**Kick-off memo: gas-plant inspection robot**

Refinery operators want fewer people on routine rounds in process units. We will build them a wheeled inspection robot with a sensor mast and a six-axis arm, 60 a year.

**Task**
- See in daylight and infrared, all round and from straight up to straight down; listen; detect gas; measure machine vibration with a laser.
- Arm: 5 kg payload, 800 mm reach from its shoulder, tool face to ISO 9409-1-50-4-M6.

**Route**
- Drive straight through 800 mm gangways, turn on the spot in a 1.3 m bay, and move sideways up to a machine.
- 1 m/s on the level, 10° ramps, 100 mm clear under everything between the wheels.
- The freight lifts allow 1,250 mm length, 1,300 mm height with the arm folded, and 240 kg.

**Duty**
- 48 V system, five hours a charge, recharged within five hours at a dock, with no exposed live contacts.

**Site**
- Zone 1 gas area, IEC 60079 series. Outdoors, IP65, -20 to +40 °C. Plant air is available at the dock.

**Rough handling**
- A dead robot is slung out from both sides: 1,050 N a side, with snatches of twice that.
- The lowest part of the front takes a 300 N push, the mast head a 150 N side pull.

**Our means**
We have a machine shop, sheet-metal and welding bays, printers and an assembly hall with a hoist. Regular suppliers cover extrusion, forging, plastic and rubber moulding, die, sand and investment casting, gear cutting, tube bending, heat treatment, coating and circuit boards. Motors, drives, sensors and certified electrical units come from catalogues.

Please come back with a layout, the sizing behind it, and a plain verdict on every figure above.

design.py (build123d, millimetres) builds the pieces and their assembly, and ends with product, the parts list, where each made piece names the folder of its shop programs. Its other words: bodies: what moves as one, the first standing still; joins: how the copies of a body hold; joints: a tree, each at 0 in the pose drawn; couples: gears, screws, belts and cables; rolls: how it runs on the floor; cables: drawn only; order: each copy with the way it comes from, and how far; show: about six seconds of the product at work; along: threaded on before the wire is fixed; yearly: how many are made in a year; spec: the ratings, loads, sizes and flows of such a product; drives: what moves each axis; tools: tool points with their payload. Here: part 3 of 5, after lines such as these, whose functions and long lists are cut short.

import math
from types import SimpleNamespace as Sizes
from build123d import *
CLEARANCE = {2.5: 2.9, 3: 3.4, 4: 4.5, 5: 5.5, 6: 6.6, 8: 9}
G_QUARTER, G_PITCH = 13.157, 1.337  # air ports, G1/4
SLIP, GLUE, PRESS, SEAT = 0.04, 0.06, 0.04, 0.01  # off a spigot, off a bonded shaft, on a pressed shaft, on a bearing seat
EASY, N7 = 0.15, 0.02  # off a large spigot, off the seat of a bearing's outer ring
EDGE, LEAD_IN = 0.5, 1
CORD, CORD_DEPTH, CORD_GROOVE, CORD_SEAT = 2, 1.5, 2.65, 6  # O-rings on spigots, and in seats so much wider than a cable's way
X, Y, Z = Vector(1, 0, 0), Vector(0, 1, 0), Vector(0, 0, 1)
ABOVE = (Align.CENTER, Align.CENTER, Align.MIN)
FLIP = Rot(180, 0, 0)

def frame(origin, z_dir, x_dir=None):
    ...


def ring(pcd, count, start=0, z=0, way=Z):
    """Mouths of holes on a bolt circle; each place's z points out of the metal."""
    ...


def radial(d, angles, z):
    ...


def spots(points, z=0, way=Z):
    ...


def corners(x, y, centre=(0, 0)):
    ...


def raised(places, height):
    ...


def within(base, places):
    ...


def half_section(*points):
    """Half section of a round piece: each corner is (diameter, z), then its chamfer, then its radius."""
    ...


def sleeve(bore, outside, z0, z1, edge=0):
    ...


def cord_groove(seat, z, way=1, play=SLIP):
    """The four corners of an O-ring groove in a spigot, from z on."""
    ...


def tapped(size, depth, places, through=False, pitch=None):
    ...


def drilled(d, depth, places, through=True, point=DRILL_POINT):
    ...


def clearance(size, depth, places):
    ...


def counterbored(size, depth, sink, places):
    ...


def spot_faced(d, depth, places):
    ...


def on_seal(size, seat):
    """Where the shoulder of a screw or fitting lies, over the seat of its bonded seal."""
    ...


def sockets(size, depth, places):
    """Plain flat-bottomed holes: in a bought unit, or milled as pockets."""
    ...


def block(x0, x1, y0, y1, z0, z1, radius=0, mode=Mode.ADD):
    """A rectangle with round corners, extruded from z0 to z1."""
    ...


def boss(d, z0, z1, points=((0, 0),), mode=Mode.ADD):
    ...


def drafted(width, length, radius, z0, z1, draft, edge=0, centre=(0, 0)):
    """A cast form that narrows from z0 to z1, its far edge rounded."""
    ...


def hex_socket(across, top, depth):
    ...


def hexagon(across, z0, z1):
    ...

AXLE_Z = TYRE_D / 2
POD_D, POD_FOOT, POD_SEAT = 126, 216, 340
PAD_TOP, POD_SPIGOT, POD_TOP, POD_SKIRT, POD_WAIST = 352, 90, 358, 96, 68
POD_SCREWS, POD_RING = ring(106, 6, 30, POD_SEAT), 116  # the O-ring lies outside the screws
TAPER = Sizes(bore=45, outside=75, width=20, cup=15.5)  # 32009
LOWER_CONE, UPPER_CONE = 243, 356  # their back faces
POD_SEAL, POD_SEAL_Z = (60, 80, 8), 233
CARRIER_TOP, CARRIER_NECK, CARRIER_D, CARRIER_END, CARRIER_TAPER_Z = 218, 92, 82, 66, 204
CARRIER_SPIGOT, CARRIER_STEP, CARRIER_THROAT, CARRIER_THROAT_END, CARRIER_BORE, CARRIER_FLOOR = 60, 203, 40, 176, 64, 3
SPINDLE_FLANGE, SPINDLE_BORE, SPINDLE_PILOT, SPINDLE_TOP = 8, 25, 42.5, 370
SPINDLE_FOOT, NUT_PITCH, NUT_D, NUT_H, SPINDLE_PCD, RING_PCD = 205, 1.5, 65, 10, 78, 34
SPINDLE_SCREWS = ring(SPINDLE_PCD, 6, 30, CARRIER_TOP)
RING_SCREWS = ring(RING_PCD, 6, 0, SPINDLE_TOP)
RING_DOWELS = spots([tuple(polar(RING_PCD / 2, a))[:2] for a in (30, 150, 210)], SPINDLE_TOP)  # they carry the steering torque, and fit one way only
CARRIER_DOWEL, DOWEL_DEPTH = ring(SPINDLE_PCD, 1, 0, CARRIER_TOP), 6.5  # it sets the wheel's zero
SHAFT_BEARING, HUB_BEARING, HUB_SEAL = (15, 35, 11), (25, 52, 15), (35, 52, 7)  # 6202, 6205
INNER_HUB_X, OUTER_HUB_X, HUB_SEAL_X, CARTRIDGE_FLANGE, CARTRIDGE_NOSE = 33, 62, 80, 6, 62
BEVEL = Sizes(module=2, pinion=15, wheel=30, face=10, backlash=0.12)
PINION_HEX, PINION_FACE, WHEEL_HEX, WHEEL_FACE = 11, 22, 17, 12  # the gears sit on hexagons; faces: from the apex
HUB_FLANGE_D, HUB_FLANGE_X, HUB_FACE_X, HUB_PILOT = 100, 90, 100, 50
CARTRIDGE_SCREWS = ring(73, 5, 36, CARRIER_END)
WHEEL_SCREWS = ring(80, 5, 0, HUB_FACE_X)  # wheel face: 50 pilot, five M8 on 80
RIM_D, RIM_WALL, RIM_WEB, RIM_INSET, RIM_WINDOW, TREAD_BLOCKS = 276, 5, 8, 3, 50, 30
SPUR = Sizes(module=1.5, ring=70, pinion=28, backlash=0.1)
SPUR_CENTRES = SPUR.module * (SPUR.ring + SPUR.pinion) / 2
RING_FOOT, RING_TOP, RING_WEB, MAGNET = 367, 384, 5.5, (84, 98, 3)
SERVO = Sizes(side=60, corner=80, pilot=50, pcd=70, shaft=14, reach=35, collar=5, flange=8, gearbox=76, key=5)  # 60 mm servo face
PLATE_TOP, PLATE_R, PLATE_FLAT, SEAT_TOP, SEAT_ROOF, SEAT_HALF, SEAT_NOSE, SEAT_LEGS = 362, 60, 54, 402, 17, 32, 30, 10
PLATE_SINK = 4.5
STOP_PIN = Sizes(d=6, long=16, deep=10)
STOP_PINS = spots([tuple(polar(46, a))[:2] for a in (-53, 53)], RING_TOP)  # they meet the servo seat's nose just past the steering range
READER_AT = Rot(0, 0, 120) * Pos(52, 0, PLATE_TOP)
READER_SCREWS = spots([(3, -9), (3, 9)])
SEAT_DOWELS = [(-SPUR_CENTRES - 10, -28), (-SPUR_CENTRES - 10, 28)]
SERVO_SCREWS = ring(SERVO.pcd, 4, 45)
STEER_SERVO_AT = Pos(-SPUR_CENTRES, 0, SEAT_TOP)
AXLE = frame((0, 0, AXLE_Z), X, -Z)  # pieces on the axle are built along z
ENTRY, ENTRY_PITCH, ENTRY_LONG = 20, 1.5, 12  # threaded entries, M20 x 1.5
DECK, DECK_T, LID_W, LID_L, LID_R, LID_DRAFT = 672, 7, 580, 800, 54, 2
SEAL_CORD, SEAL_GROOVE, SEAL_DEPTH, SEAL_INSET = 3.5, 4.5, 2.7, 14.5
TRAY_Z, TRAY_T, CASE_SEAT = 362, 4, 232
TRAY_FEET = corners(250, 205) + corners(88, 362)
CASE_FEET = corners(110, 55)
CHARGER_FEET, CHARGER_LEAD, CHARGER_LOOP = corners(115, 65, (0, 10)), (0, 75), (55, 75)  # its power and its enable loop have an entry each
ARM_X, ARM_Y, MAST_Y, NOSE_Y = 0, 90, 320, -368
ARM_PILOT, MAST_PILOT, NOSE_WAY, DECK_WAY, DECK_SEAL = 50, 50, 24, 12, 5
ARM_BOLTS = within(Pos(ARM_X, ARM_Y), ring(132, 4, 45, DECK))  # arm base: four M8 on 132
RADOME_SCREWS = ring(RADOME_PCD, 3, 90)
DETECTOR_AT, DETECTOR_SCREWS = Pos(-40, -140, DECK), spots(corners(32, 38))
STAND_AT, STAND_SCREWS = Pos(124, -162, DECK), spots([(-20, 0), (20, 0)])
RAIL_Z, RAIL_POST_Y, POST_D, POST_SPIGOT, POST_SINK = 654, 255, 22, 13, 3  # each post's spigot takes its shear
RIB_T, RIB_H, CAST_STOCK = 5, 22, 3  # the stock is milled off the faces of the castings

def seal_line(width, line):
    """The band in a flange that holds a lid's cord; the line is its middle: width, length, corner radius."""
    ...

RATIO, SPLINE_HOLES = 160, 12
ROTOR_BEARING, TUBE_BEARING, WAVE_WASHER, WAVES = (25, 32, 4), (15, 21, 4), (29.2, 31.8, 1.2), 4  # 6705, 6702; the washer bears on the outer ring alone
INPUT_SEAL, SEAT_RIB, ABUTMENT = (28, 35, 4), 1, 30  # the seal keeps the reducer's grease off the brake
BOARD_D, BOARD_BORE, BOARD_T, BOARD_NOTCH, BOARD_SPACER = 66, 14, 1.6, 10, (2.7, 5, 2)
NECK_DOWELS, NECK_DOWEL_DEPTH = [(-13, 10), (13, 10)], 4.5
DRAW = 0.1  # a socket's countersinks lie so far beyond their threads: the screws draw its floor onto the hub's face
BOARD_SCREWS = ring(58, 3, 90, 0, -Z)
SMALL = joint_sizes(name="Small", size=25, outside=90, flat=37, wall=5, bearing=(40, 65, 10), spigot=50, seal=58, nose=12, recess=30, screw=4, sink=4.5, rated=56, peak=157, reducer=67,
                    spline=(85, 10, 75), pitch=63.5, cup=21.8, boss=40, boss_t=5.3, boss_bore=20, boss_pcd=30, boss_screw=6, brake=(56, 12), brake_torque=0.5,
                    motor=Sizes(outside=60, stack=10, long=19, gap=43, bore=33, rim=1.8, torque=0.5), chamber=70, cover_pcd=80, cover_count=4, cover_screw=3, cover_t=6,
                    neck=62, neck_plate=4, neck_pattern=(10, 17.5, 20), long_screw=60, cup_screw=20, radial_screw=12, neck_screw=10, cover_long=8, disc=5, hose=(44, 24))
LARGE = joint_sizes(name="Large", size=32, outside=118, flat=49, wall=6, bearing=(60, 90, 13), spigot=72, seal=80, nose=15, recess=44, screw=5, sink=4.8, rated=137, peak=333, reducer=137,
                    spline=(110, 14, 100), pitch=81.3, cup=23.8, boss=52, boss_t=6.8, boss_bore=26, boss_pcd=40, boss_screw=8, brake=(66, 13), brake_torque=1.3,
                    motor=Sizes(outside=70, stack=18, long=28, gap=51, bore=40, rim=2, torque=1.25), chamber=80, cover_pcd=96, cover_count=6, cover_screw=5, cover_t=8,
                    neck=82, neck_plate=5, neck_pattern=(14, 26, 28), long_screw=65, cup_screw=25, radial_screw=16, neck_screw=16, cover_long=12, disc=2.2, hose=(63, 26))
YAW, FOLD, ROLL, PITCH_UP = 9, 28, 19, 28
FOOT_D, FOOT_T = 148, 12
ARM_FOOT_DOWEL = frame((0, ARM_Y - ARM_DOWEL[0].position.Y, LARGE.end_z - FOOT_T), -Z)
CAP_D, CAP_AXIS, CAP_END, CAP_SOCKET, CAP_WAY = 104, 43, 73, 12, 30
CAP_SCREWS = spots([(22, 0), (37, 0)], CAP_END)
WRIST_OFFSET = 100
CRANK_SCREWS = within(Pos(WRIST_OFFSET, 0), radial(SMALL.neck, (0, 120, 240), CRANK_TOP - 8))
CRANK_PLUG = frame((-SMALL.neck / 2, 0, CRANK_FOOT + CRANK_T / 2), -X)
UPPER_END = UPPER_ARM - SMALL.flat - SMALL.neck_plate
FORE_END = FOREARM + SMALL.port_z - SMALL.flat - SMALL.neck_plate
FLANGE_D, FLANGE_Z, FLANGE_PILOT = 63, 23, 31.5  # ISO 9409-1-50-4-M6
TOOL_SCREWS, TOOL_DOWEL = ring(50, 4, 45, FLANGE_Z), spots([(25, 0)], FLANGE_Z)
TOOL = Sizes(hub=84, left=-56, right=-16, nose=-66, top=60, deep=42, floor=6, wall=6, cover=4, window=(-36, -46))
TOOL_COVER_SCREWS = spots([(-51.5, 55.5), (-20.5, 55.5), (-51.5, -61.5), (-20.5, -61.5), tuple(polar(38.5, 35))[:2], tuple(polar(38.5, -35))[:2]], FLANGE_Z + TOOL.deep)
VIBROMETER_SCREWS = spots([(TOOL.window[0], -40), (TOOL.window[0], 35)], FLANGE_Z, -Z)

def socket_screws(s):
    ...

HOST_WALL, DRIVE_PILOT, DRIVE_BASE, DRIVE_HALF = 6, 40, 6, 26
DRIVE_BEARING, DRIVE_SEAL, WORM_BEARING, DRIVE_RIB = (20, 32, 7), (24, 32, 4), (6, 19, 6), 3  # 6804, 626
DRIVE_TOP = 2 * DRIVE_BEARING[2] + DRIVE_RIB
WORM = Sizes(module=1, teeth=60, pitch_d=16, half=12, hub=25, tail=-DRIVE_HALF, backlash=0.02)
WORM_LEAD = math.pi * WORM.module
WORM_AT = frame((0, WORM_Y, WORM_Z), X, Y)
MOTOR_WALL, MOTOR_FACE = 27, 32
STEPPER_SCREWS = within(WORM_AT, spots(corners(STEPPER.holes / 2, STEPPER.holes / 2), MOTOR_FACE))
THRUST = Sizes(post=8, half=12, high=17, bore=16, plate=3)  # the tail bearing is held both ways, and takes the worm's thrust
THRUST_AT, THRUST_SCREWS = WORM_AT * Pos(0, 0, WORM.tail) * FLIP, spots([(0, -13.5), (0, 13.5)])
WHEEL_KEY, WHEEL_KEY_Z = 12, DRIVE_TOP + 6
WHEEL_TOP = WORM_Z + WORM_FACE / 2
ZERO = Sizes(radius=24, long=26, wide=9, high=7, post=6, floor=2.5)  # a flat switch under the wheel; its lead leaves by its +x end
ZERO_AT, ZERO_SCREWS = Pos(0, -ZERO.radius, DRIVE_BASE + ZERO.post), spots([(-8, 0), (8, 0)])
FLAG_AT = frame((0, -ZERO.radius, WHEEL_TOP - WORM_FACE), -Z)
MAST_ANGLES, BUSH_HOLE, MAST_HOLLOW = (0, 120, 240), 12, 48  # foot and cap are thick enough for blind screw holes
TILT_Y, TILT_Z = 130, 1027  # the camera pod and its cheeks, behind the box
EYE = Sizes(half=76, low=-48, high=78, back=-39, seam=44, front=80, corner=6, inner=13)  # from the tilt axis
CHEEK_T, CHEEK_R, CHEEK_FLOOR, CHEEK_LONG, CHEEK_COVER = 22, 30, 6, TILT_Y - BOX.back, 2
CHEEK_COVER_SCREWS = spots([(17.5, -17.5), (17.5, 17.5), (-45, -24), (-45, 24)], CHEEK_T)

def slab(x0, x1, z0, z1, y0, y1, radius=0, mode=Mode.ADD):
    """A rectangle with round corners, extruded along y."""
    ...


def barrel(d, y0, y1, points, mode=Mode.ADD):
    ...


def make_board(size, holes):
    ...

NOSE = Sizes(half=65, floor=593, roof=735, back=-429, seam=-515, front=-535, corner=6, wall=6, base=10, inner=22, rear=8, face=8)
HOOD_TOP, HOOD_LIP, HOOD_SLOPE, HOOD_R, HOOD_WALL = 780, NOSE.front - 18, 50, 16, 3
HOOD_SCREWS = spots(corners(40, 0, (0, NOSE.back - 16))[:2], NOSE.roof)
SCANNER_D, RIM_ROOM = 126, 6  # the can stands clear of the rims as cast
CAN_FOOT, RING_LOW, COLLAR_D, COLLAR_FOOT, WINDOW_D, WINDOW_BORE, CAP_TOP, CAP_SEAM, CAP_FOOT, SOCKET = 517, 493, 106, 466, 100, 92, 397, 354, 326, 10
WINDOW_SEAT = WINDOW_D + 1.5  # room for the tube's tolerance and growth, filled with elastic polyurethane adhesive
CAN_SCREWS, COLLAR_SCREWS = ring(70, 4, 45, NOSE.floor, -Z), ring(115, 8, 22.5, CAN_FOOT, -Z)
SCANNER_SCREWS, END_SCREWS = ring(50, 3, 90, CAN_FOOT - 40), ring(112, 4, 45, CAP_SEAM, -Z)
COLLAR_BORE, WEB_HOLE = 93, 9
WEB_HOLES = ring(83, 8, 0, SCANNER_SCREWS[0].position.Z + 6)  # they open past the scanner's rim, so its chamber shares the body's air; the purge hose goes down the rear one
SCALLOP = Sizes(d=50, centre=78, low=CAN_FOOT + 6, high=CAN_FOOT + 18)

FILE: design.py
def hood_form(inset):
    slope = math.radians(HOOD_SLOPE)
    lip, top = HOOD_LIP + inset, HOOD_TOP - inset
    with BuildPart() as form:
        block(inset - NOSE.half, NOSE.half - inset, lip, NOSE.back - inset, NOSE.roof, top, HOOD_R - inset)
        split(bisect_by=Plane((0, HOOD_LIP + inset / math.sin(slope), NOSE.roof + 6), z_dir=(0, math.sin(slope), -math.cos(slope))))
        if not inset:
            fillet(form.faces().sort_by(Axis.Z)[-1].edges(), 5)
    return form.part


def make_hood():
    """A sun shade with a visor over the lamps."""
    with BuildPart() as hood:
        add(hood_form(0))
        add(hood_form(HOOD_WALL), mode=Mode.SUBTRACT)
        boss(14, NOSE.roof, HOOD_TOP - 1, [tuple(p.position)[:2] for p in HOOD_SCREWS])
        counterbored(4, HOOD_TOP - NOSE.roof, HOOD_TOP - NOSE.roof - 5, raised(HOOD_SCREWS, HOOD_TOP - NOSE.roof))
    return hood.part


def make_scanner_can():
    top = NOSE.floor
    with BuildPart() as can:
        revolve(half_section((NOSE_WAY, top - CORD_DEPTH), (NOSE_WAY + CORD_SEAT, top - CORD_DEPTH), (NOSE_WAY + CORD_SEAT, top), (SCANNER_D - 8, top),
                             (SCANNER_D - 8, top - 4), (SCANNER_D, top - 4, LEAD_IN), (SCANNER_D, CAN_FOOT, EDGE), (WINDOW_D, CAN_FOOT, EDGE), (WINDOW_D, top - 8), (NOSE_WAY, top - 8)))
        with Locations((0, 0, SCALLOP.low)):
            with PolarLocations(SCALLOP.centre, 8, 22.5):
                Cylinder(SCALLOP.d / 2, SCALLOP.high - SCALLOP.low, align=ABOVE, mode=Mode.SUBTRACT)
        clearance(5, 8, [place * FLIP for place in CAN_SCREWS])
        tapped(4, SCALLOP.low - CAN_FOOT, COLLAR_SCREWS, through=True)
    return can.part


def make_scanner_collar():
    web = SCANNER_SCREWS[0].position.Z
    with BuildPart() as collar:
        revolve(half_section((20, web), (COLLAR_BORE, web), (COLLAR_BORE, COLLAR_FOOT + SOCKET), (WINDOW_SEAT, COLLAR_FOOT + SOCKET), (WINDOW_SEAT, COLLAR_FOOT, EDGE), (COLLAR_D, COLLAR_FOOT, EDGE),
                             (COLLAR_D, web + 3), (COLLAR_D - 8, web + 3), (COLLAR_D - 8, web + 9), (COLLAR_D, web + 9), (COLLAR_D, RING_LOW), (SCANNER_D, RING_LOW, LEAD_IN), (SCANNER_D, CAN_FOOT, EDGE),
                             (WINDOW_D - EASY, CAN_FOOT), *cord_groove(WINDOW_D, CAN_FOOT + 2, play=EASY), (WINDOW_D - EASY, CAN_FOOT + 7, EDGE),
                             (COLLAR_BORE, CAN_FOOT + 7), (COLLAR_BORE, web + 6), (20, web + 6)))
        clearance(4, CAN_FOOT - RING_LOW, [place * FLIP for place in COLLAR_SCREWS])
        clearance(4, 6, raised(SCANNER_SCREWS, 6))
        drilled(WEB_HOLE, 6, WEB_HOLES)
    return collar.part


def make_scanner_cap():
    with BuildPart() as cap:
        revolve(half_section((WINDOW_SEAT, CAP_TOP, EDGE), (SCANNER_D + 2, CAP_TOP, 3), (SCANNER_D + 2, CAP_SEAM, LEAD_IN), (WINDOW_BORE + 4, CAP_SEAM, EDGE), (WINDOW_BORE + 4, CAP_TOP - SOCKET), (WINDOW_SEAT, CAP_TOP - SOCKET)))
        tapped(4, 12, END_SCREWS)
    return cap.part


def make_scanner_end():
    with BuildPart() as end:
        spigot = WINDOW_BORE + 4 - EASY
        revolve(half_section((0, CAP_FOOT), (SCANNER_D + 2, CAP_FOOT, 0, 3), (SCANNER_D + 2, CAP_SEAM, LEAD_IN), (spigot, CAP_SEAM), *cord_groove(WINDOW_BORE + 4, CAP_SEAM + 2, play=EASY),
                             (spigot, CAP_SEAM + 7, EDGE), (WINDOW_BORE - 2, CAP_SEAM + 7), (WINDOW_BORE - 2, CAP_FOOT + 5), (0, CAP_FOOT + 5)))
        counterbored(4, CAP_SEAM - CAP_FOOT, 6, raised(END_SCREWS, CAP_SEAM - CAP_FOOT))
    return end.part


def make_scanner():
    top = SCANNER_SCREWS[0].position.Z
    with BuildPart() as scanner:
        revolve(half_section((0, top + 14), (14, top + 14), (14, top), (86, top, LEAD_IN), (86, top - 16), (84, top - 16), (80, top - 70), (84, top - 70), (84, top - 80, 3), (0, top - 80)))
        sockets(4, 9, SCANNER_SCREWS)
    return scanner.part


# ---------------------------------------------------------------- deck fittings: each from its seat
RADOME_D, RADOME_H, RADOME_THREAD, RADOME_PITCH, RADOME_BASE = 76, 146, 64, 1.5, 14
RAIL_D, RAIL_LONG, RAIL_OFF = 25, 582, 29  # solid bar: a sling at its middle bends it with 87 MPa, and a 2 g snatch with 175
POST_NECK, RAIL_SOCKET, RAIL_SINK = 18, 6, 13  # the post's neck and the screw's head each bear on a flat seat in the bar
RAIL_FIXINGS = [frame((RAIL_D / 2, 0, z), X) for z in (-RAIL_POST_Y, RAIL_POST_Y)]
STAND = Sizes(wide=86, high=112, deep=36, wall=8)
MICROPHONE_AT, MICROPHONE_D = Pos(47, 0, 137), 44
HOLDER_SCREWS = spots([(12, -10), (12, 10)], STAND.high)
CHARGER = Sizes(long=280, high=236, off=10, thick=34, rim=12, floor=10, edge=5, glass=6, room=1.5, tape=1, hood=32, sheet=2)
HOOD_FIXINGS = [frame((x, CHARGER.high / 2, CHARGER.off + CHARGER.thick / 2), Y) for x in (-100, 100)]


def make_radome_base():
    with BuildPart() as base:
        revolve(half_section((12, 0), (RADOME_THREAD, 0, LEAD_IN), (RADOME_THREAD, RADOME_BASE, LEAD_IN), (12, RADOME_BASE)))
        counterbored(4, RADOME_BASE, 8, raised(RADOME_SCREWS, RADOME_BASE))
    return base.part


def make_radome():
    bore = RADOME_THREAD + 1
    with BuildPart() as radome:
        revolve(half_section((RADOME_THREAD, 0), (RADOME_D, 0, EDGE), (RADOME_D, RADOME_H, 0, 3), (0, RADOME_H), (0, RADOME_H - 5), (50, RADOME_H - 5), (50, 120), (bore - 3, 120), (bore - 3, 22), (bore, 22), (bore, 18), (RADOME_THREAD, 18)))
    return radome.part


def make_antenna():
    with BuildPart() as antenna:
        revolve(half_section((0, -10), (12 - GLUE, -10), (12 - GLUE, 0), (22, 0), (22, 12), (14, 18), (11, 118, 3), (0, 118)))
    return antenna.part


def make_rail():  # along z, +x outboard
    end = RAIL_LONG / 2
    with BuildPart() as rail:
        revolve(half_section((0, -end), (RAIL_D, -end, 0, 10), (RAIL_D, end, 0, 10), (0, end)))
        spot_faced(POST_NECK, RAIL_SOCKET, within(Rot(0, 0, 180), RAIL_FIXINGS))
        counterbored(8, RAIL_D, RAIL_SINK, RAIL_FIXINGS)
    return rail.part


def make_rail_post():
    bore, bar = CLEARANCE[8], RAIL_OFF - RAIL_D / 2
    with BuildPart() as post:
        revolve(half_section((bore, -POST_SINK), (POST_SPIGOT - EASY, -POST_SINK, EDGE), (POST_SPIGOT - EASY, 0), (POST_D, 0, EDGE), (POST_D, bar - EDGE, EDGE),
                             (POST_NECK - EASY, bar - EDGE), (POST_NECK - EASY, bar + RAIL_SOCKET, EDGE), (bore, bar + RAIL_SOCKET)))
    return post.part


def make_stand():
    half, wall = STAND.wide / 2, STAND.wall
    with BuildPart() as stand:
        slab(-half, half, 0, STAND.high, -STAND.deep / 2, STAND.deep / 2, 4)
        slab(wall - half, half - wall, wall, STAND.high - wall, -STAND.deep / 2, STAND.deep / 2, 5.5, Mode.SUBTRACT)
        clearance(5, wall, [place * FLIP for place in STAND_SCREWS])
        drilled(9, wall, raised(STAND_SCREWS, STAND.high))  # the driver reaches the foot's screws through these
        tapped(4, wall, HOLDER_SCREWS, through=True)
    return stand.part


def make_microphone_holder():
    x, z = MICROPHONE_AT.position.X, MICROPHONE_AT.position.Z
    with BuildPart() as holder:
        with BuildSketch(Plane.XZ.offset(-STAND.deep / 2)) as shape:
            with Locations((2, STAND.high)):
                Rectangle(x - 2, 2 * (z - STAND.high) - 8, align=(Align.MIN, Align.MIN))
            with Locations((x, z)):
                Circle(MICROPHONE_D / 2 + GLUE / 2, mode=Mode.SUBTRACT)
            with Locations((x - 8, z)):
                Rectangle(20, 80, align=(Align.MIN, Align.CENTER), mode=Mode.SUBTRACT)
        extrude(amount=STAND.deep)
        counterbored(4, 2 * (z - STAND.high) - 8, 12, raised(HOLDER_SCREWS, 2 * (z - STAND.high) - 8))
        clearance(4, x - MICROPHONE_D / 2 - 1, [frame((2, 0, z), -X)])
    return holder.part


def make_microphone():
    with BuildPart() as microphone:
        revolve(Rot(-90, 0, 0) * half_section((0, -30), (30, -30), (30, -32), (MICROPHONE_D, -32, 2), (MICROPHONE_D, 34, 2), (16, 34), (16, 46), (0, 46)), Axis.Y)
        sockets(4, 9, [frame((-MICROPHONE_D / 2, 0, 0), -X)])
    return microphone.part


def make_gas_detector():
    with BuildPart() as detector:
        block(-42, 42, -46, 46, 0, 5, 6)
        block(-42, 42, -28, 28, 5, 165, 4)
        slab(-38, 38, 12, 158, -30, -28, 3)
        barrel(6, -32, -30, corners(33, 66, (0, 85)) + [(8, 122)])
        barrel(24, 28, 44, [(-20, 125), (20, 125), (-20, 85), (20, 85)])  # four sintered sensor caps
        boss(11, -7, 0)
        sockets(CLEARANCE[5], 5, raised(DETECTOR_SCREWS, 5))
    return detector.part


def make_stop_body():
    with BuildPart() as body:
        revolve(half_section((0, -40), (ENTRY - 3, -40), (ENTRY - 3, -14), (ENTRY, -14), (ENTRY, 0), (40, 0), (40, 22, 3), (26, 30), (0, 30)))
    return body.part


def make_stop_head():
    with BuildPart() as head:
        revolve(half_section((0, 30), (18, 30), (18, 38), (34, 40), (34, 53, 0, 7), (0, 53)))
    return head.part


def make_fitting(thread, long, across, body, high, bore=0):
    """A valve, switch, gland or plug that screws into a wall: its shoulder on z = 0."""
    with BuildPart() as fitting:
        boss(thread, -long, 0)
        hexagon(across, 0, min(high, 8))
        if high > 8:
            revolve(half_section((0, 8), (body, 8), (body, high, LEAD_IN), (0, high)))
        if bore:
            boss(bore, -long, high, mode=Mode.SUBTRACT)
    return fitting.part


MAIN_SWITCH_LONG, MAIN_SWITCH_HIGH = 12, 26

def make_main_switch():
    with BuildPart() as switch:
        add(make_fitting(ENTRY, MAIN_SWITCH_LONG, 27, 26, MAIN_SWITCH_HIGH))
        boss(12.1, 4, MAIN_SWITCH_HIGH, mode=Mode.SUBTRACT)
        boss(15.1, 4, 8, mode=Mode.SUBTRACT)
    return switch.part


def make_switch_key():  # in its barrel
    with BuildPart() as key:
        boss(15, 4.1, 7.9)
        boss(12, 7.9, MAIN_SWITCH_HIGH + 1)
        block(-11, 11, -1.5, 1.5, MAIN_SWITCH_HIGH + 1, MAIN_SWITCH_HIGH + 18, 1)
    return key.part


def make_way_plug():  # M20 x 1.5, sunk
    with BuildPart() as plug:
        revolve(sleeve(0, ENTRY, -11, -2, EDGE))
        hex_socket(10, -2, 6)
    return plug.part


def charger_opening(inset, under, over=0, mode=Mode.ADD):
    """So far in from the frame's edge, 6 more under the hood; depths from its front."""
    x, y, front = CHARGER.long / 2 - inset, CHARGER.high / 2 - inset, CHARGER.off + CHARGER.thick
    block(-x, x, -y, y - 6, front - under, front - over, 11, mode)


def make_charger_frame():
    x, y, back, front = CHARGER.long / 2, CHARGER.high / 2, CHARGER.off, CHARGER.off + CHARGER.thick
    with BuildPart() as case:
        block(-x, x, -y, y, back, front, 4)
        charger_opening(CHARGER.rim, CHARGER.thick - CHARGER.floor, mode=Mode.SUBTRACT)
        charger_opening(CHARGER.edge, CHARGER.glass + CHARGER.tape, mode=Mode.SUBTRACT)
        tapped(6, CHARGER.floor, spots(CHARGER_FEET, back, -Z), through=True)
        drilled(BUSH_HOLE, CHARGER.floor, spots([CHARGER_LEAD, CHARGER_LOOP], back, -Z))
        tapped(4, 10, HOOD_FIXINGS)
    return case.part


def make_charger_coil():  # its leads are potted in, and leave by its back
    floor = CHARGER.off + CHARGER.floor
    with BuildPart() as coil:
        block(-100, 100, -90, 90, floor, floor + 6, 8)
        block(-92, 92, -82, 52, floor + 6, floor + 15, 50)
        block(-45, 45, -35, 5, floor + 6, floor + 15, 15, Mode.SUBTRACT)
    return coil.part


def make_glazing_tape():
    with BuildPart() as tape:
        charger_opening(CHARGER.edge + CHARGER.room, CHARGER.glass + CHARGER.tape, CHARGER.glass)
        charger_opening(CHARGER.rim, CHARGER.thick, mode=Mode.SUBTRACT)
    return tape.part


def make_charger_glass():
    with BuildPart() as glass:
        charger_opening(CHARGER.edge + CHARGER.room, CHARGER.glass)
    return glass.part


def make_charger_hood():
    """A rain hood, bent down over both ends of the frame."""
    x, top, t = CHARGER.long / 2 + 0.5, CHARGER.high / 2, CHARGER.sheet
    with BuildPart() as hood:
        block(-x - t, x + t, top - 3 * CHARGER.hood, top + t, CHARGER.off - 1, CHARGER.off + CHARGER.thick + 1, 2 * t)
        block(-x, x, top - 3 * CHARGER.hood, top, 0, 2 * CHARGER.thick, t, Mode.SUBTRACT)
        block(-2 * x, 2 * x, -top, top - CHARGER.hood, 0, 2 * CHARGER.thick, mode=Mode.SUBTRACT)
        clearance(4, t, raised(HOOD_FIXINGS, t))
    return hood.part


# ---------------------------------------------------------------- battery, electrics and air inside the tub
# Flameproof case: at its 12 bar proof test the long walls bear 120 MPa and the lid 145; both are in temper T6
CASE = Sizes(wide=298, long=200, top=500, wall=13, floor=23, flange=21, thick=16, lid=14, radius=27, screws=11.5)  # 6 of floor stay over the feet's blind holes; IEC 60079-1 asks for 3
CASE_SCREWS = spots([p for x in (0, 70, 140) for p in corners(x, CASE.long / 2 + CASE.screws)[:4 if x else 3:1 if x else 2]] + corners(CASE.wide / 2 + CASE.screws, 38), CASE.top)
FLAME_PATH = 14  # IEC 60079-1 flanged joint, 12.5 at least: both faces milled; the seal and the screws lie outside it
CASE_SEAL = tuple(size + k * (FLAME_PATH + SEAL_GROOVE / 2 - CASE.wall) for size, k in ((CASE.wide, 2), (CASE.long, 2), (CASE.radius, 1)))
CASE_ENTRIES = spots([(x, 55) for x in (-66, -22, 22, 66, -110)], CASE.top + CASE.lid)  # plus, minus, enable loop, charge, data
BREATHER_AT = Pos(110, 55, CASE.top + CASE.lid)  # a cell's gas leaves by a flame arrester, and by a hose to the open air
PACK, PACK_BANDS = (246, 150, 234), {"Lower": (10, 265), "Upper": (16, 405)}  # foam bands: thickness, z
PACK_POSTS = [Pos(entry.position.X, entry.position.Y, CASE_SEAT + CASE.floor + PACK[2] - 14) for entry in CASE_ENTRIES]
CHARGE_FUSE_AT, CHARGE_FUSE_HIGH = PACK_POSTS[3], 18  # on the pack's charge terminal, inside the case
TRAY_TOP = TRAY_Z + TRAY_T
UNITS = {  # name: its case (x, y, z), and where the copies stand (x, y, turn)
    "Computer": ((180, 110, 62), [(0, -292, 0)]),
    "Arm controller": ((150, 84, 46), [(0, -172, 0)]),
    "Servo drive": ((130, 36, 100), [(x, y, 90) for y in (-88, 88) for x in (196, 248)]),
    "Converter 24 V": ((84, 44, 36), [(170, -204, 0)]),
    "Converter 12 V": ((84, 44, 36), [(170, 204, 0)]),
    "Network switch": ((120, 76, 34), [(42, 306, 90)]),
    "Purge controller": ((100, 50, 70), [(-28, 306, 90)]),
    "Safety controller": ((96, 45, 70), [(-80, 294, 90)]),
    "Sensor terminals": ((60, 40, 50), [(-130, -204, 0)]),
    "Fuse block": ((194, 30, 40), [(0, 138, 0)]),
    "Contactor": ((52, 44, 58), [(-156, 190, 90), (-102, 190, 90)]),
    "Control fuse": ((56, 24, 36), [(-191, 190, 90)]),
    "Inertial sensor": ((40, 36, 24), [(-205, -204, 0)]),
    "Breaker 12 V": ((52, 26, 44), [(92, 195, 90)]),
    "Brake chopper": ((60, 56, 80), [(132, -145, 0)]),
}
UNIT_EAR, UNIT_FOOT = 8, 3
POWER_BOARD, POWER_BOARD_AT, POWER_BOARD_HOLES = (140, 70), Pos(0, 196, TRAY_TOP + 8), corners(65, 30) + [(0, -30), (0, 30)]
BOTTLE_D, BOTTLE_LONG, BOTTLE_AT = 96, 300, frame((-220, -170, TRAY_TOP + 58), Y, X)
BOTTLE_CLAMPS = [(-220, -100), (-220, 60)]
REGULATOR_AT, GAUGE_PORT, BOTTLE_SENSOR_HIGH = BOTTLE_AT * Pos(0, 0, BOTTLE_LONG), frame((0, -17, 31), -Y), 34
MANIFOLD, MANIFOLD_AT, FLOW_SWITCH_HIGH, THROTTLE_HIGH = Sizes(half=29, high=20, union=12), Pos(143, 143, TRAY_TOP), 50, 28
MANIFOLD_PORTS, MANIFOLD_SCREWS = spots(corners(15, 15), MANIFOLD.high), spots([(0, -24), (0, 24)])
BRANCHES = dict(zip(("arm", "tub", "head", "column"), within(MANIFOLD_AT, MANIFOLD_PORTS)))


def case_casting(stock=0):
    under, out = CASE.top - CASE.thick, CASE.flange
    with BuildPart() as case:
        add(drafted(CASE.wide, CASE.long, CASE.radius, under, CASE_SEAT - CAST_STOCK, 1, 4 + CAST_STOCK))
        block(-CASE.wide, CASE.wide, -CASE.long, CASE.long, CASE_SEAT - 2 * CAST_STOCK, CASE_SEAT - stock, mode=Mode.SUBTRACT)
        add(drafted(CASE.wide + 2 * out + stock / 10, CASE.long + 2 * out + stock / 10, CASE.radius + stock / 20, CASE.top + stock, under, 2.9, 2))
        grow = math.tan(math.radians(1.5)) * stock - CASE.wall
        add(drafted(CASE.wide + 2 * grow, CASE.long + 2 * grow, CASE.radius + grow, CASE.top + stock, CASE_SEAT + CASE.floor, 1.5, 4), mode=Mode.SUBTRACT)
    return case.part


def make_battery_case():
    with BuildPart() as case:
        add(case_casting())
        extrude(Pos(0, 0, CASE.top) * seal_line(SEAL_GROOVE, CASE_SEAL), -SEAL_DEPTH, mode=Mode.SUBTRACT)
        tapped(8, CASE.thick, CASE_SCREWS, through=True)
        tapped(8, 13, spots(CASE_FEET, CASE_SEAT, -Z))
    return case.part


def make_battery_lid():
    x, y = CASE.wide / 2 + CASE.flange, CASE.long / 2 + CASE.flange
    with BuildPart() as lid:
        block(-x, x, -y, y, CASE.top, CASE.top + CASE.lid, CASE.radius)
        clearance(8, CASE.lid, raised(CASE_SCREWS, CASE.lid))
        tapped(ENTRY, CASE.lid, CASE_ENTRIES + [BREATHER_AT], through=True, pitch=ENTRY_PITCH)
    return lid.part


def make_battery_pack():
    x, y, floor = PACK[0] / 2, PACK[1] / 2, CASE_SEAT + CASE.floor
    with BuildPart() as pack:
        block(-x, x, -y, y, floor, floor + PACK[2], 8)
        block(-x, x, 30, y, floor + PACK[2] - 24, floor + PACK[2], mode=Mode.SUBTRACT)
        boss(14, floor + PACK[2] - 24, floor + PACK[2] - 14, [tuple(p.position)[:2] for p in CASE_ENTRIES])
        sockets(6, 10, [CHARGE_FUSE_AT])
    return pack.part


def make_charge_fuse():
    with BuildPart() as fuse:
        block(-10, 10, -10, 10, 0, CHARGE_FUSE_HIGH, 2)
        boss(6, -8, 0)
    return fuse.part


def make_battery_pad():  # drawn at its free thickness; the lid squeezes it by a third
    with BuildPart() as pad:
        block(-110, 110, -65, 20, 0, 16, 5)
    return pad.part


def make_battery_band(thick):  # round the pack, drawn at its free thickness; the case squeezes it by a third
    x, y = PACK[0] / 2, PACK[1] / 2
    with BuildPart() as band:
        block(-x - thick, x + thick, -y - thick, y + thick, 0, 40, 8 + thick)
        block(-x, x, -y, y, 0, 40, 8, Mode.SUBTRACT)
    return band.part


def unit_places(name):
    return [Pos(x, y, TRAY_TOP) * Rot(0, 0, turn) for x, y, turn in UNITS[name][1]]


def unit_screws(name):
    return spots([(i * (UNITS[name][0][0] + UNIT_EAR + 2) / 2, 0) for i in (-1, 1)])


def make_unit(name):
    """A bought case on two ears, with cooling fins and a row of keyed sockets on top."""
    (x, y, z), ear = [v / 2 for v in UNITS[name][0]], UNIT_EAR + 2
    with BuildPart() as unit:
        block(-x - ear, x + ear, -y / 2, y / 2, 0, UNIT_FOOT, 2)
        block(-x, x, -y, y, 0, 2 * z - 8, 2)
        with Locations((0, y / 2, 2 * z - 8)):
            with GridLocations(10, 0, int(x / 5) - 1, 1):
                Box(2, y - 4, 8, align=ABOVE)
        with Locations((0, -y / 2, 2 * z - 8)):
            with GridLocations(24, 0, int(x / 12), 1):
                Box(18, 12, 8, align=ABOVE)
        sockets(CLEARANCE[4], UNIT_FOOT, raised(unit_screws(name), UNIT_FOOT))
    return unit.part


def make_tray():
    with BuildPart() as tray:
        with BuildSketch(Plane.XY.offset(TRAY_Z)) as shape:
            Rectangle(536, 460)
            Rectangle(208, 760)
            Rectangle(CASE.wide + 6, CASE.long + 6, mode=Mode.SUBTRACT)
            fillet(shape.vertices(), 6)
        extrude(amount=TRAY_T)
        clearance(6, TRAY_T, spots(TRAY_FEET, TRAY_TOP))
        tapped(4, TRAY_T, [at * screw for name in UNITS for at in unit_places(name) for screw in unit_screws(name)], through=True)
        tapped(4, TRAY_T, [Pos(x, y, TRAY_TOP) * screw for x, y in BOTTLE_CLAMPS for screw in CLAMP_SCREWS], through=True)
        tapped(4, TRAY_T, within(MANIFOLD_AT, MANIFOLD_SCREWS), through=True)
        tapped(3, TRAY_T, within(POWER_BOARD_AT, spots(POWER_BOARD_HOLES, -8)), through=True)
    return tray.part


def make_power_board():
    return make_board(POWER_BOARD, POWER_BOARD_HOLES)


CLAMP_SCREWS = spots([(0, -20), (0, 20)])


def make_bottle_clamp():
    high = BOTTLE_AT.position.Z - TRAY_TOP
    with BuildPart() as clamp:
        block(-14, 14, -27, 27, 0, UNIT_FOOT, 3)
        block(-10, 10, -10, 10, 0, high - BOTTLE_D / 2)
        barrel(BOTTLE_D + 6, -10, 10, [(0, high)])
        block(-6, 6, -10, 10, high, high + BOTTLE_D / 2 + 14)
        barrel(BOTTLE_D, -10, 10, [(0, high)], Mode.SUBTRACT)
        block(-1, 1, -10, 10, high, high + BOTTLE_D, mode=Mode.SUBTRACT)
        sockets(CLEARANCE[4], UNIT_FOOT, raised(CLAMP_SCREWS, UNIT_FOOT))
    return clamp.part


def make_air_bottle():
    r = BOTTLE_D / 2
    with BuildPart() as bottle:
        revolve(half_section((0, 0), (BOTTLE_D, 0, 0, r - 14), (BOTTLE_D, BOTTLE_LONG - 16, 0, r - 16), (28, BOTTLE_LONG - 16), (28, BOTTLE_LONG), (G_QUARTER, BOTTLE_LONG), (G_QUARTER, BOTTLE_LONG - 20),
                             (BOTTLE_D - 8, BOTTLE_LONG - 20, 0, r - 20), (BOTTLE_D - 8, 4, 0, r - 18), (0, 4)))
    return bottle.part


def make_regulator():
    with BuildPart() as regulator:
        add(make_fitting(G_QUARTER, 10, 19, 18, 14))
        block(-17, 17, -17, 17, 14, 48, 3)
        with Locations(frame((-17, 0, 31), -X)):
            Cylinder(14, 34, align=ABOVE)
        boss(10, 48, 58)
        sockets(G_QUARTER, 12, [GAUGE_PORT])
    return regulator.part


def make_manifold():
    half = MANIFOLD.half
    with BuildPart() as manifold:
        block(-half, half, -half, half, 0, MANIFOLD.high, 3)
        boss(12, MANIFOLD.high, MANIFOLD.high + MANIFOLD.union)
        sockets(G_QUARTER, 12, MANIFOLD_PORTS)
        sockets(CLEARANCE[4], MANIFOLD.high, raised(MANIFOLD_SCREWS, MANIFOLD.high))
    return manifold.part


# ---------------------------------------------------------------- assembly: where each copy stands, what it moves with, and the step that puts it in
PLACES, BODIES, JOINS = {}, {"frame": []}, []
JOINTS, COUPLES, DRIVES, WHEELS = [], [], [], []
SCREW_NAMES = {"cap": "Cap screw", "button": "Button screw", "sunk": "Countersunk screw", "set": "Set screw"}


def numbers(vector):
    return [round(v, 3) + 0 for v in vector]


def point(place, *local):
    return numbers((place * Pos(*local)).position)


def heading(place, way=Z):
    return [round(v, 5) + 0 for v in (place * Pos(way)).position - place.position]


def placed(name, piece):
    return [place * piece for place in PLACES[name]]


class Group:
    """A sub-assembly. Places and ways are in its own frame."""

    def __init__(self, name, at=Pos(), body="frame"):
        self.name, self.at, self.body, self.steps = name, at, body, []

    def copy(self, piece, place=Pos(), body=None, **joins):
        PLACES.setdefault(piece, []).append(self.at * place)
        name = f"{piece}-{len(PLACES[piece])}"
        BODIES.setdefault(body or self.body, []).append(name)
        JOINS.extend([name, other, how] for how, other in joins.items())
        return name

    def step(self, names, way=None, travel=0, **more):
        self.steps.append({"put": names, **({"from": heading(self.at, way), "travel": travel} if way else {}), **more})

    def put(self, piece, way=None, travel=0, place=Pos(), body=None, **joins):
        name = self.copy(piece, place, body, **joins)
        self.step([name], way, travel)
        return name

    def several(self, piece, places, travel, body=None, **joins):
        """Copies that each come in along their own z."""
        names, ways = [], {}
        for place in places:
            names.append(self.copy(piece, place, body, **joins))
            ways.setdefault(tuple(heading(place)), []).append(names[-1])
        for way, alike in ways.items():
            self.step(alike, Vector(way), travel)
        return names

    def screws(self, head, d, length, places, body=None, deep=0):
        return self.several(f"{SCREW_NAMES[head]} M{d}x{length}", places, length + d + deep + 2, body)

    def bearing(self, name, place, way, travel, housing, shaft_body, housing_body=None):
        """Both rings go in together."""
        rings = [self.copy(f"{name} outer ring", place, housing_body, **housing), self.copy(f"{name} inner ring", place, shaft_body)]
        self.step(rings, way, travel)
        return rings

    def o_ring(self, seat, z, way, travel):
        self.put(f"O-ring {seat - 2 * CORD}", way, travel, Pos(0, 0, z + CORD_GROOVE / 2))

    def sealed_screws(self, d, length, places):
        """Screws that pass through the pressure wall bear on a bonded seal."""
        self.several(f"Bonded seal M{d}", places, 4)
        self.screws("cap", d, length, [on_seal(f"M{d}", place) for place in places])

    def sealed(self, size, seat, travel, *pieces):
        """So does each fitting."""
        self.several(f"Bonded seal {size}", [seat], 6)
        self.step([self.copy(piece, on_seal(size, seat)) for piece in pieces], Vector(heading(seat)), travel)

    def face_rings(self, way, places):
        self.several(f"O-ring {way + CORD_SEAT - 2 * CORD}", raised(places, -CORD_DEPTH / 2), 4)

    def fit(self, group, way=None, travel=0, path=None):
        self.steps.append({"group": group.name, "steps": group.steps})
        self.step(["@" + group.name], way, travel, **({"path": [heading(self.at, move) for move in path]} if path else {}))


def join(a, b, how="press"):
    JOINS.append([a, b, how])


def hinge(name, on, place, limits=None):
    """Each joint is named after the body that it moves."""
    JOINTS.append({"name": name, "type": "hinge", "on": on, "moves": name, "at": point(place), "axis": heading(place), **({"range": list(limits)} if limits else {})})


def drive(joint, by, rated, peak, speed, brake=False):
    DRIVES.append({"joint": joint, "by": by, "rated": rated, "peak": peak, "speed": speed, "brake": brake})


def couple(follows, driver, ratio, between, **more):
    COUPLES.append({"follows": follows, "drive": driver, "ratio": ratio, "between": between, **more})


def end_screw(group, head, d, length, place, body=None):
    """A large washer and a screw on a shaft's end; the place's z points away from the shaft."""
    group.several(f"Large washer M{d}", [place], 10, body)
    group.screws(head, d, length, [place * Pos(0, 0, LARGE_WASHERS[d][2])], body)


LARGE_WASHERS = {3: (3.2, 9, 0.8), 5: (5.3, 15, 1), 6: (6.4, 18, 1.6), 8: (8.4, 24, 2)}  # ISO 7093
STEERING_RANGE, STEERING_RATED, WHEEL_RATED, WHEEL_SPEED = 95, 50, 30, 348


def hub_unit(corner, at, steers, rolls):
    hub = Group(f"{corner} hub", at * AXLE, steers)
    cartridge = hub.put("Hub cartridge")
    outer = hub.bearing("Hub bearing", Pos(0, 0, OUTER_HUB_X), Z, 30, {"press": cartridge}, rolls)
    hub.put("Hub seal", Z, 12, Pos(0, 0, HUB_SEAL_X + HUB_SEAL[2]) * FLIP, press=cartridge)
    hub.o_ring(CARRIER_BORE, CARRIER_END - 10, -Z, 30)
    axle = hub.put("Axle", Z, 80, body=rolls, press=outer[1])
    hub.put("Hub spacer", -Z, 55, body=rolls)
    inner = hub.bearing("Hub bearing", Pos(0, 0, INNER_HUB_X), -Z, 40, {"press": cartridge}, rolls)
    join(axle, inner[1])
    hub.body = rolls
    gear = hub.put("Bevel wheel", -Z, 25)
    end_screw(hub, "button", 8, 16, Pos(0, 0, WHEEL_FACE) * FLIP)
    return hub, gear


def wheel_corner(robot, corner, at):
    steers, rolls, turns, idles = (f"{corner} {what}" for what in ("steering", "wheel", "drive shaft", "steering pinion"))
    hub, bevel_wheel = hub_unit(corner, at, steers, rolls)

    shaft = Group(f"{corner} shaft", at, turns)
    drive_shaft = shaft.put("Drive shaft")
    rings = shaft.bearing("Shaft bearing", Pos(0, 0, SPINDLE_FOOT), -Z, 35, {}, turns, steers)
    bevel_pinion = shaft.put("Bevel pinion", -Z, 22, Pos(0, 0, AXLE_Z))
    end_screw(shaft, "cap", 5, 12, Pos(0, 0, AXLE_Z + PINION_FACE) * FLIP)

    column = Group(f"{corner} spindle", at, steers)
    spindle = column.put("Spindle", press=rings[0])
    join(drive_shaft, rings[1])
    column.several("Dowel 5x12", raised(RING_DOWELS, -DOWEL_DEPTH), 10, press=spindle)
    column.o_ring(CARRIER_SPIGOT, SPINDLE_FOOT + 4, -Z, 10)
    column.fit(shaft, -Z, 175)

    shell = Group(f"{corner} pod", at)
    pod = shell.put("Pod")
    lower = shell.bearing("Steering bearing", Pos(0, 0, LOWER_CONE + TAPER.width) * FLIP, -Z, 50, {"press": pod}, steers)
    shell.put("Pod seal", -Z, 28, Pos(0, 0, POD_SEAL_Z), press=pod)

    leg = Group(f"{corner} leg", at, steers)
    carrier = leg.put("Carrier")
    leg.several("Dowel 5x12", raised(CARRIER_DOWEL, -DOWEL_DEPTH), 10, press=carrier)
    leg.fit(hub, X, 70)
    leg.screws("cap", 4, 16, within(AXLE, raised(CARTRIDGE_SCREWS, CARTRIDGE_FLANGE)), deep=30)
    leg.fit(column, Z, 45)
    leg.screws("cap", 5, 16, raised(SPINDLE_SCREWS, SPINDLE_FLANGE))
    leg.fit(shell, Z, 165)
    leg.bearing("Steering bearing", Pos(0, 0, UPPER_CONE - TAPER.width), Z, 42, {"press": pod}, steers, "frame")  # its cone slides, and the nut sets it
    join(spindle, lower[1])
    leg.put("Lock nut", Z, 22, Pos(0, 0, UPPER_CONE))
    robot.put(f"O-ring {POD_RING}", -Z, 6, at * Pos(0, 0, POD_SEAT + CORD_DEPTH / 2))
    robot.fit(leg, -Z, 45)

    top = Group(corner, at)
    plate = top.put("Steering plate", Z, 280)
    top.screws("cap", 6, 30, raised(POD_SCREWS, PLATE_TOP - PLATE_SINK - POD_SEAT))
    top.put("Steering reader", Z, 15, READER_AT)
    top.screws("button", 3, 8, within(READER_AT, raised(READER_SCREWS, 1.5)))
    crown = Group(f"{corner} ring", at, steers)
    ring_gear = crown.put("Steering ring")
    crown.put("Steering magnet", -Z, 8, Pos(0, 0, RING_FOOT - MAGNET[2]), glue=ring_gear)
    crown.several("Stop pin", raised(STOP_PINS, -STOP_PIN.deep), 14, press=ring_gear)
    top.fit(crown, Z, 20)
    top.screws("cap", 5, 16, raised(RING_SCREWS, RING_WEB), steers, deep=8)
    travel = [top.copy("Travel servo", Pos(0, 0, RING_TOP), steers), top.copy("Travel servo output", Pos(0, 0, RING_TOP), turns)]
    top.step(travel, Z, 50)
    top.screws("cap", 5, 16, raised(SERVO_SCREWS, RING_TOP + SERVO.flange), steers)
    top.several("Dowel 4x16", spots(SEAT_DOWELS, PAD_TOP + 0.5), 14, press=plate)
    top.put("Steering seat", Z, 45, STEER_SERVO_AT)
    in_mesh = Rot(0, 0, 180 / SPUR.pinion)
    motor = Group(f"{corner} steering motor", at * Pos(-SPUR_CENTRES, 0), idles)
    servo = [motor.copy("Steering servo", Pos(0, 0, SEAT_TOP), "frame"), motor.copy("Steering servo output", Pos(0, 0, SEAT_TOP) * in_mesh)]
    motor.step(servo)
    pinion = motor.put("Steering pinion", -Z, 35, in_mesh)
    end_screw(motor, "cap", 6, 16, Pos(0, 0, SEAT_TOP - SERVO.reach - 0.2) * FLIP)
    top.fit(motor, Z, 48)
    top.screws("cap", 5, 55, within(STEER_SERVO_AT, raised(SERVO_SCREWS[1:3], SERVO.flange)))
    top.screws("cap", 5, 20, within(STEER_SERVO_AT, raised(SERVO_SCREWS[::3], SERVO.flange)))

    wheel = Group(rolls, at * AXLE, rolls)
    tyre = wheel.copy("Tyre", overmould=wheel.put("Rim"))
    wheel.step([tyre], in_place="poured")  # it is vulcanised onto the rim in its mould
    top.fit(wheel, X, 45)
    top.screws("cap", 8, 16, within(AXLE, raised(WHEEL_SCREWS, RIM_WEB)), rolls)
    robot.steps += top.steps

    hinge(steers, "frame", at * Pos(0, 0, POD_SEAT), (-STEERING_RANGE, STEERING_RANGE))
    hinge(rolls, steers, at * AXLE * Pos(0, 0, HUB_FACE_X))
    hinge(turns, steers, at * Pos(0, 0, SPINDLE_FOOT))
    hinge(idles, "frame", at * STEER_SERVO_AT)
    couple(turns, rolls, -BEVEL.wheel / BEVEL.pinion, [bevel_pinion, bevel_wheel])
    couple(idles, steers, -SPUR.ring / SPUR.pinion, [pinion, ring_gear])
    drive(steers, servo, STEERING_RATED, 3 * STEERING_RATED, 60, True)
    drive(rolls, travel, WHEEL_RATED, 2 * WHEEL_RATED, WHEEL_SPEED, True)
    WHEELS.append([rolls, tyre])


def arm_joint(s, name, at, out, before, limits, speed, foot=False):
    """One joint module, on the body before it; its output is the body of this name."""
    size, spins, turned = s.name, f"{name} rotor", at.inverse() * out
    module = Group(f"{name} joint", at, before)
    case = module.put(f"{size} bearing case")
    module.put(f"{size} output seal", Z, 8, Pos(0, 0, -EDGE) * FLIP, press=case)
    module.put(f"{size} case shim", -Z, 18, Pos(0, 0, -s.wall))
    output = module.bearing(f"{size} output bearing", Pos(), -Z, 18, {}, name)
    hollow = Group(f"{name} hub", out, name)
    hub = hollow.put(f"{size} output hub", press=output[1])
    hollow.put(f"{size} bearing shim", -Z, 25, Pos(0, 0, -s.wall))
    tube = hollow.put(f"{size} cable tube", -Z, 34, glue=hub)
    module.fit(hollow, Z, 5 - s.board_z)
    module.put(f"{size} reducer case", -Z, 10 + s.bearing_z - s.board_z)
    for piece in ("clamp disc", "flexspline"):
        flexspline = module.put(f"{size} {piece}", -Z, 10 + s.bearing_z - s.board_z, turned, name)
    module.screws("cap", s.boss_screw, s.cup_screw, within(turned, raised(s.cup_screws, s.disc + s.boss_t)), name, deep=35)
    module.put(f"{size} circular spline", -Z, 10 + s.spline_z - s.board_z)

    rotor = Group(f"{name} shaft", at, spins)
    shaft = rotor.put(f"{size} rotor shaft")
    magnets = rotor.put(f"{size} motor rotor", Z, s.spline_z - s.stack_z + 5, glue=shaft)
    rear = rotor.bearing("Rotor bearing", Pos(0, 0, s.rear_bearing_z), -Z, 12, {}, spins, before)
    core = Group(f"{name} brake", at, before)
    seat = core.put(f"{size} brake seat")
    core.put("Input seal", Z, 8, Pos(0, 0, s.seat_z - INPUT_SEAL[2]), press=seat)
    front = core.bearing("Rotor bearing", Pos(0, 0, s.front_bearing_z), -Z, 8, {}, spins)
    core.step([core.copy(f"{size} brake"), core.copy(f"{size} brake disc", body=spins, glue=shaft)], -Z, 8)
    core.screws("cap", 3, 12, raised(s.brake_screws, s.brake[1] - 5), deep=5)
    core.fit(rotor, -Z, 5 + s.spline_z - s.motor_z)
    join(shaft, front[1]), join(shaft, rear[1])
    core.put("Seal sleeve", Z, 24, Pos(0, 0, s.front_bearing_z + ROTOR_BEARING[2]), spins, glue=shaft)
    generator = core.put(f"{size} wave generator", Z, 18, body=spins, press=shaft)
    module.fit(core, -Z, 10 + s.spline_z - s.board_z)

    motor = Group(f"{name} housing", at, before)
    housing = motor.put("Base housing" if foot else f"{size} joint housing")
    motor.put("Wave washer", Z, 5 + s.house_z - s.washer_z, Pos(0, 0, s.washer_z))
    stator = motor.copy(f"{size} stator", glue=housing)
    motor.step([stator, motor.copy(f"{size} stator windings")], Z, 5 + s.house_z - s.wall_z)
    module.fit(motor, -Z, 5 + s.house_z - s.board_z)
    module.screws("cap", s.screw, s.long_screw, raised(s.long_screws, -s.sink), deep=6)
    steady = module.bearing("Tube bearing", Pos(0, 0, s.shaft_end), -Z, 22, {"press": shaft}, name, spins)
    join(tube, steady[1])
    module.put("Rotor magnet ring", -Z, 20, Pos(0, 0, s.track_z), spins, glue=shaft)
    module.put("Output magnet ring", -Z, 16, Pos(0, 0, s.track_z), name, glue=tube)
    module.several("Board spacer", within(Pos(0, 0, s.ledge_z), BOARD_SCREWS), 14)
    module.put("Joint board", -Z, 12, Pos(0, 0, s.board_z) * FLIP)
    module.screws("cap", 2.5, 8, within(Pos(0, 0, s.board_z), raised(BOARD_SCREWS, BOARD_T)), deep=8)
    back = Group(f"{name} cover", at, before)
    cover = back.put("Arm foot" if foot else f"{size} joint cover")
    back.o_ring(s.chamber, s.end_z + 0.6, Z, 8)
    if foot:
        back.o_ring(ARM_PILOT, s.end_z - FOOT_T - DECK_SEAL, -Z, 8)
    module.fit(back, -Z, 8)
    if foot:
        module.screws("cap", s.cover_screw, 16, raised(s.cover_screws, FOOT_T - 5.5), deep=6)
        module.several("Dowel 6x12", [ARM_FOOT_DOWEL * Pos(0, 0, -6.5)], 10, press=cover)
    else:
        module.screws("cap", s.cover_screw, s.cover_long, raised(s.cover_screws, s.cover_t - s.cover_screw - 0.2), deep=6)
        module.several("Dowel 4x8", within(s.next.inverse(), raised(s.neck_dowels, -s.neck_plate - NECK_DOWEL_DEPTH)), 8, press=housing)
        module.put(f"{size} neck", X, 6, s.next.inverse())
        module.screws("sunk", s.screw, s.neck_screw, within(s.next.inverse(), s.neck_screws), deep=s.nose)

    hinge(name, before, at, limits)
    hinge(spins, before, at)
    couple(spins, name, -RATIO, [generator, flexspline], unit=True)
    drive(name, [stator, magnets], s.rated, s.peak, speed, True)
    return module


def socket_on(arm, s, piece, output, body):
    """A piece or a joint goes on an output hub or a tube's end, and six screws hold it."""
    way = Vector(heading(output))
    name = arm.fit(piece, way, s.nose + 4) if isinstance(piece, Group) else arm.put(piece, way, s.nose + 4, output, body)
    arm.screws("sunk", s.screw, s.radial_screw, within(output, raised(socket_screws(s), DRAW / 2)), body, deep=s.outside / 2)
    return name


BASE_AT = Pos(ARM_X, ARM_Y, DECK + FOOT_T - LARGE.end_z) * Rot(0, 0, 180)
BASE_OUT = BASE_AT * Rot(0, 0, YAW - 180)
SHOULDER_AT = BASE_OUT * LARGE.next
SHOULDER_OUT = SHOULDER_AT * Rot(0, 0, -90)
UPPER_TUBE_AT = SHOULDER_OUT * frame((0, 0, CAP_AXIS), X, -Z)
UPPER_OUT = UPPER_TUBE_AT * Pos(0, 0, UPPER_END - SMALL.nose)
ELBOW_AT = UPPER_OUT * SMALL.next
ELBOW_OUT = ELBOW_AT * Rot(0, 0, -FOLD)
ROLL_AT = ELBOW_OUT * SMALL.next
ROLL_OUT = ROLL_AT * Rot(0, 0, -ROLL)
FORE_TUBE_AT = ROLL_OUT * Pos(WRIST_OFFSET, 0) * Rot(0, 0, 180)
FORE_OUT = FORE_TUBE_AT * Pos(0, 0, FORE_END - SMALL.nose)
WRIST_AT = FORE_OUT * SMALL.next
WRIST_OUT = WRIST_AT * Rot(0, 0, PITCH_UP)
TOOL_AT = WRIST_OUT * SMALL.next
TURN, SHOULDER_SWING, ELBOW_SWING = 170, 110, 155  # to either side of straight


def tool_head():
    tool = Group("vibrometer head", TOOL_AT, "tool")
    tool.put("Tool housing")
    tool.put("Vibrometer", Z, TOOL.deep)
    tool.screws("sunk", 3, 12, VIBROMETER_SCREWS)
    lid = Group("tool cover", TOOL_AT, "tool")
    cover = lid.put("Tool cover")
    lid.put("Laser window", Z, 6, Pos(*TOOL.window, FLANGE_Z + TOOL.deep + TOOL.cover - 2), glue=cover)
    return tool, lid


def build_arm(deck):
    deck.fit(arm_joint(LARGE, "base", BASE_AT, BASE_OUT, "frame", (-TURN - YAW, TURN - YAW), 45, foot=True), Z, 10)
    deck.screws("cap", 8, 25, raised(ARM_BOLTS, FOOT_T))
    arm = Group("arm")
    socket_on(arm, LARGE, arm_joint(LARGE, "shoulder", SHOULDER_AT, SHOULDER_OUT, "base", (-90 - SHOULDER_SWING, SHOULDER_SWING - 90), 45), BASE_OUT, "base")
    cap = socket_on(arm, LARGE, "Shoulder cap", SHOULDER_OUT, "shoulder")
    arm.put("Upper arm tube", Vector(heading(UPPER_TUBE_AT)), CAP_D / 2, UPPER_TUBE_AT, "shoulder", glue=cap)
    arm.screws("sunk", 5, 10, within(SHOULDER_OUT, CAP_SCREWS), "shoulder")
    folded, straight = 180 - FOLD, 180 - PITCH_UP
    socket_on(arm, SMALL, arm_joint(SMALL, "elbow", ELBOW_AT, ELBOW_OUT, "shoulder", (-folded - ELBOW_SWING, ELBOW_SWING - folded), 45), UPPER_OUT, "shoulder")
    socket_on(arm, SMALL, arm_joint(SMALL, "forearm", ROLL_AT, ROLL_OUT, "elbow", (ROLL - TURN, ROLL + TURN), 60), ELBOW_OUT, "elbow")
    crank = socket_on(arm, SMALL, "Crank", ROLL_OUT, "forearm")
    arm.several("Way plug", [ROLL_OUT * CRANK_PLUG], 14, "forearm")
    arm.put("Forearm tube", Vector(heading(FORE_TUBE_AT)), 26, FORE_TUBE_AT, "forearm", glue=crank)
    arm.screws("sunk", 4, 10, within(ROLL_OUT, raised(CRANK_SCREWS, -0.2)), "forearm")
    socket_on(arm, SMALL, arm_joint(SMALL, "wrist", WRIST_AT, WRIST_OUT, "forearm", (straight - TURN, straight + TURN), 60), FORE_OUT, "forearm")
    socket_on(arm, SMALL, arm_joint(SMALL, "tool", TOOL_AT, TOOL_AT, "wrist", (-TURN, TURN), 60), WRIST_OUT, "wrist")
    flange = socket_on(arm, SMALL, "Tool flange", TOOL_AT, "tool")
    hand = Group("hand", TOOL_AT, "tool")
    tool, lid = tool_head()
    hand.several("Dowel 6x12", raised(TOOL_DOWEL, -6), 10, press=flange)
    hand.fit(tool, Z, 10)
    hand.screws("cap", 6, 12, raised(TOOL_SCREWS, TOOL.floor), deep=TOOL.deep)
    hand.fit(lid, Z, 6)
    hand.screws("sunk", 3, 10, raised(TOOL_COVER_SCREWS, TOOL.cover))
    deck.steps += arm.steps + hand.steps

def worm_drive(name, at, rides, post):
    """Housing, worm and motor ride on one body, and walk round the wheel on the other's trunnion."""
    turns = f"{name} worm"
    gear = Group(f"{name} drive", at, rides)
    housing = gear.put("Drive housing")
    lower = gear.bearing("Trunnion bearing", Pos(), -Z, 16, {"press": housing}, post)
    gear.put("Trunnion seal", -Z, 8, Pos(0, 0, EDGE - HOST_WALL), press=housing)
    tail = gear.bearing("Worm bearing", WORM_AT * Pos(0, 0, WORM.tail), -X, 10, {"press": housing}, turns)
    gear.several("Thrust plate", [THRUST_AT], 4)
    gear.screws("button", 3, 10, within(THRUST_AT, raised(THRUST_SCREWS, THRUST.plate)))
    gear.several(f"Standoff {ZERO.post}", within(ZERO_AT, raised(ZERO_SCREWS, -ZERO.post)), 8)
    gear.put("Zero switch", Z, 10, ZERO_AT)
    gear.screws("cap", 3, 6, within(ZERO_AT, raised(ZERO_SCREWS, ZERO.floor)), deep=ZERO.high)
    trunnion = gear.put("Trunnion", -Z, 42, body=post, press=lower[1])  # a tube through the empty upper seat backs the inner ring
    # A flat punch presses both rings of the upper bearing at once, while a stepped nest backs housing and trunnion.
    upper = gear.bearing("Trunnion bearing", Pos(0, 0, DRIVE_TOP - DRIVE_BEARING[2]), Z, 26, {"press": housing}, post)
    join(trunnion, upper[1])
    gear.put(f"Key 4x{WHEEL_KEY}", X, 8, Pos(DRIVE_BEARING[0] / 2 - 2.5, 0, WHEEL_KEY_Z), post, press=trunnion)
    flagged = Group(f"{name} wheel", at, post)
    wheel = flagged.put("Worm wheel")
    flagged.several("Zero flag", [FLAG_AT], 14, press=wheel)
    gear.fit(flagged, Z, 35)
    gear.put("Circlip 20", Z, 6, Pos(0, 0, WHEEL_TOP), post, snap=trunnion)
    worm = gear.copy("Worm", WORM_AT, turns, press=tail[1])
    gear.step([worm], X, 61, lead=round(WORM_LEAD, 4), at=point(at * WORM_AT))
    end_screw(gear, "cap", 3, 8, THRUST_AT, turns)
    stepper = [gear.copy("Stepper", WORM_AT * Pos(0, 0, MOTOR_FACE)), gear.copy("Stepper shaft", WORM_AT * Pos(0, 0, MOTOR_FACE), turns)]
    gear.step(stepper, X, 28)
    gear.screws("cap", 3, 8, [place * Pos(0, 0, MOTOR_WALL - MOTOR_FACE) * FLIP for place in STEPPER_SCREWS])
    gear.screws("set", 3, 4, within(WORM_AT, radial(12, [90], WORM.hub - 5)), turns)
    hinge(turns, rides, at * WORM_AT)
    couple(turns, name, -WORM.teeth, [worm, wheel])
    return gear, stepper


HEAD_AT = Pos(0, MAST_Y)
EYE_AT = HEAD_AT * Pos(0, TILT_Y, TILT_Z)
BEZEL_AT = frame((0, EYE.front + 2, 0), -Y, X)
HEAD_RATED = 5


def fit_cheek(group, cheek, screw_length):
    side = Group("cheek", HEAD_AT * cheek, "pan")
    side.put("Cheek", Z, 6)
    side.screws("cap", 4, screw_length, ring(28, 4, 45, CHEEK_FLOOR), deep=CHEEK_T)
    side.put("Cheek cover", Z, 4, Pos(0, 0, CHEEK_T))
    side.screws("button", 3, 8, raised(CHEEK_COVER_SCREWS, CHEEK_COVER))
    group.steps += side.steps
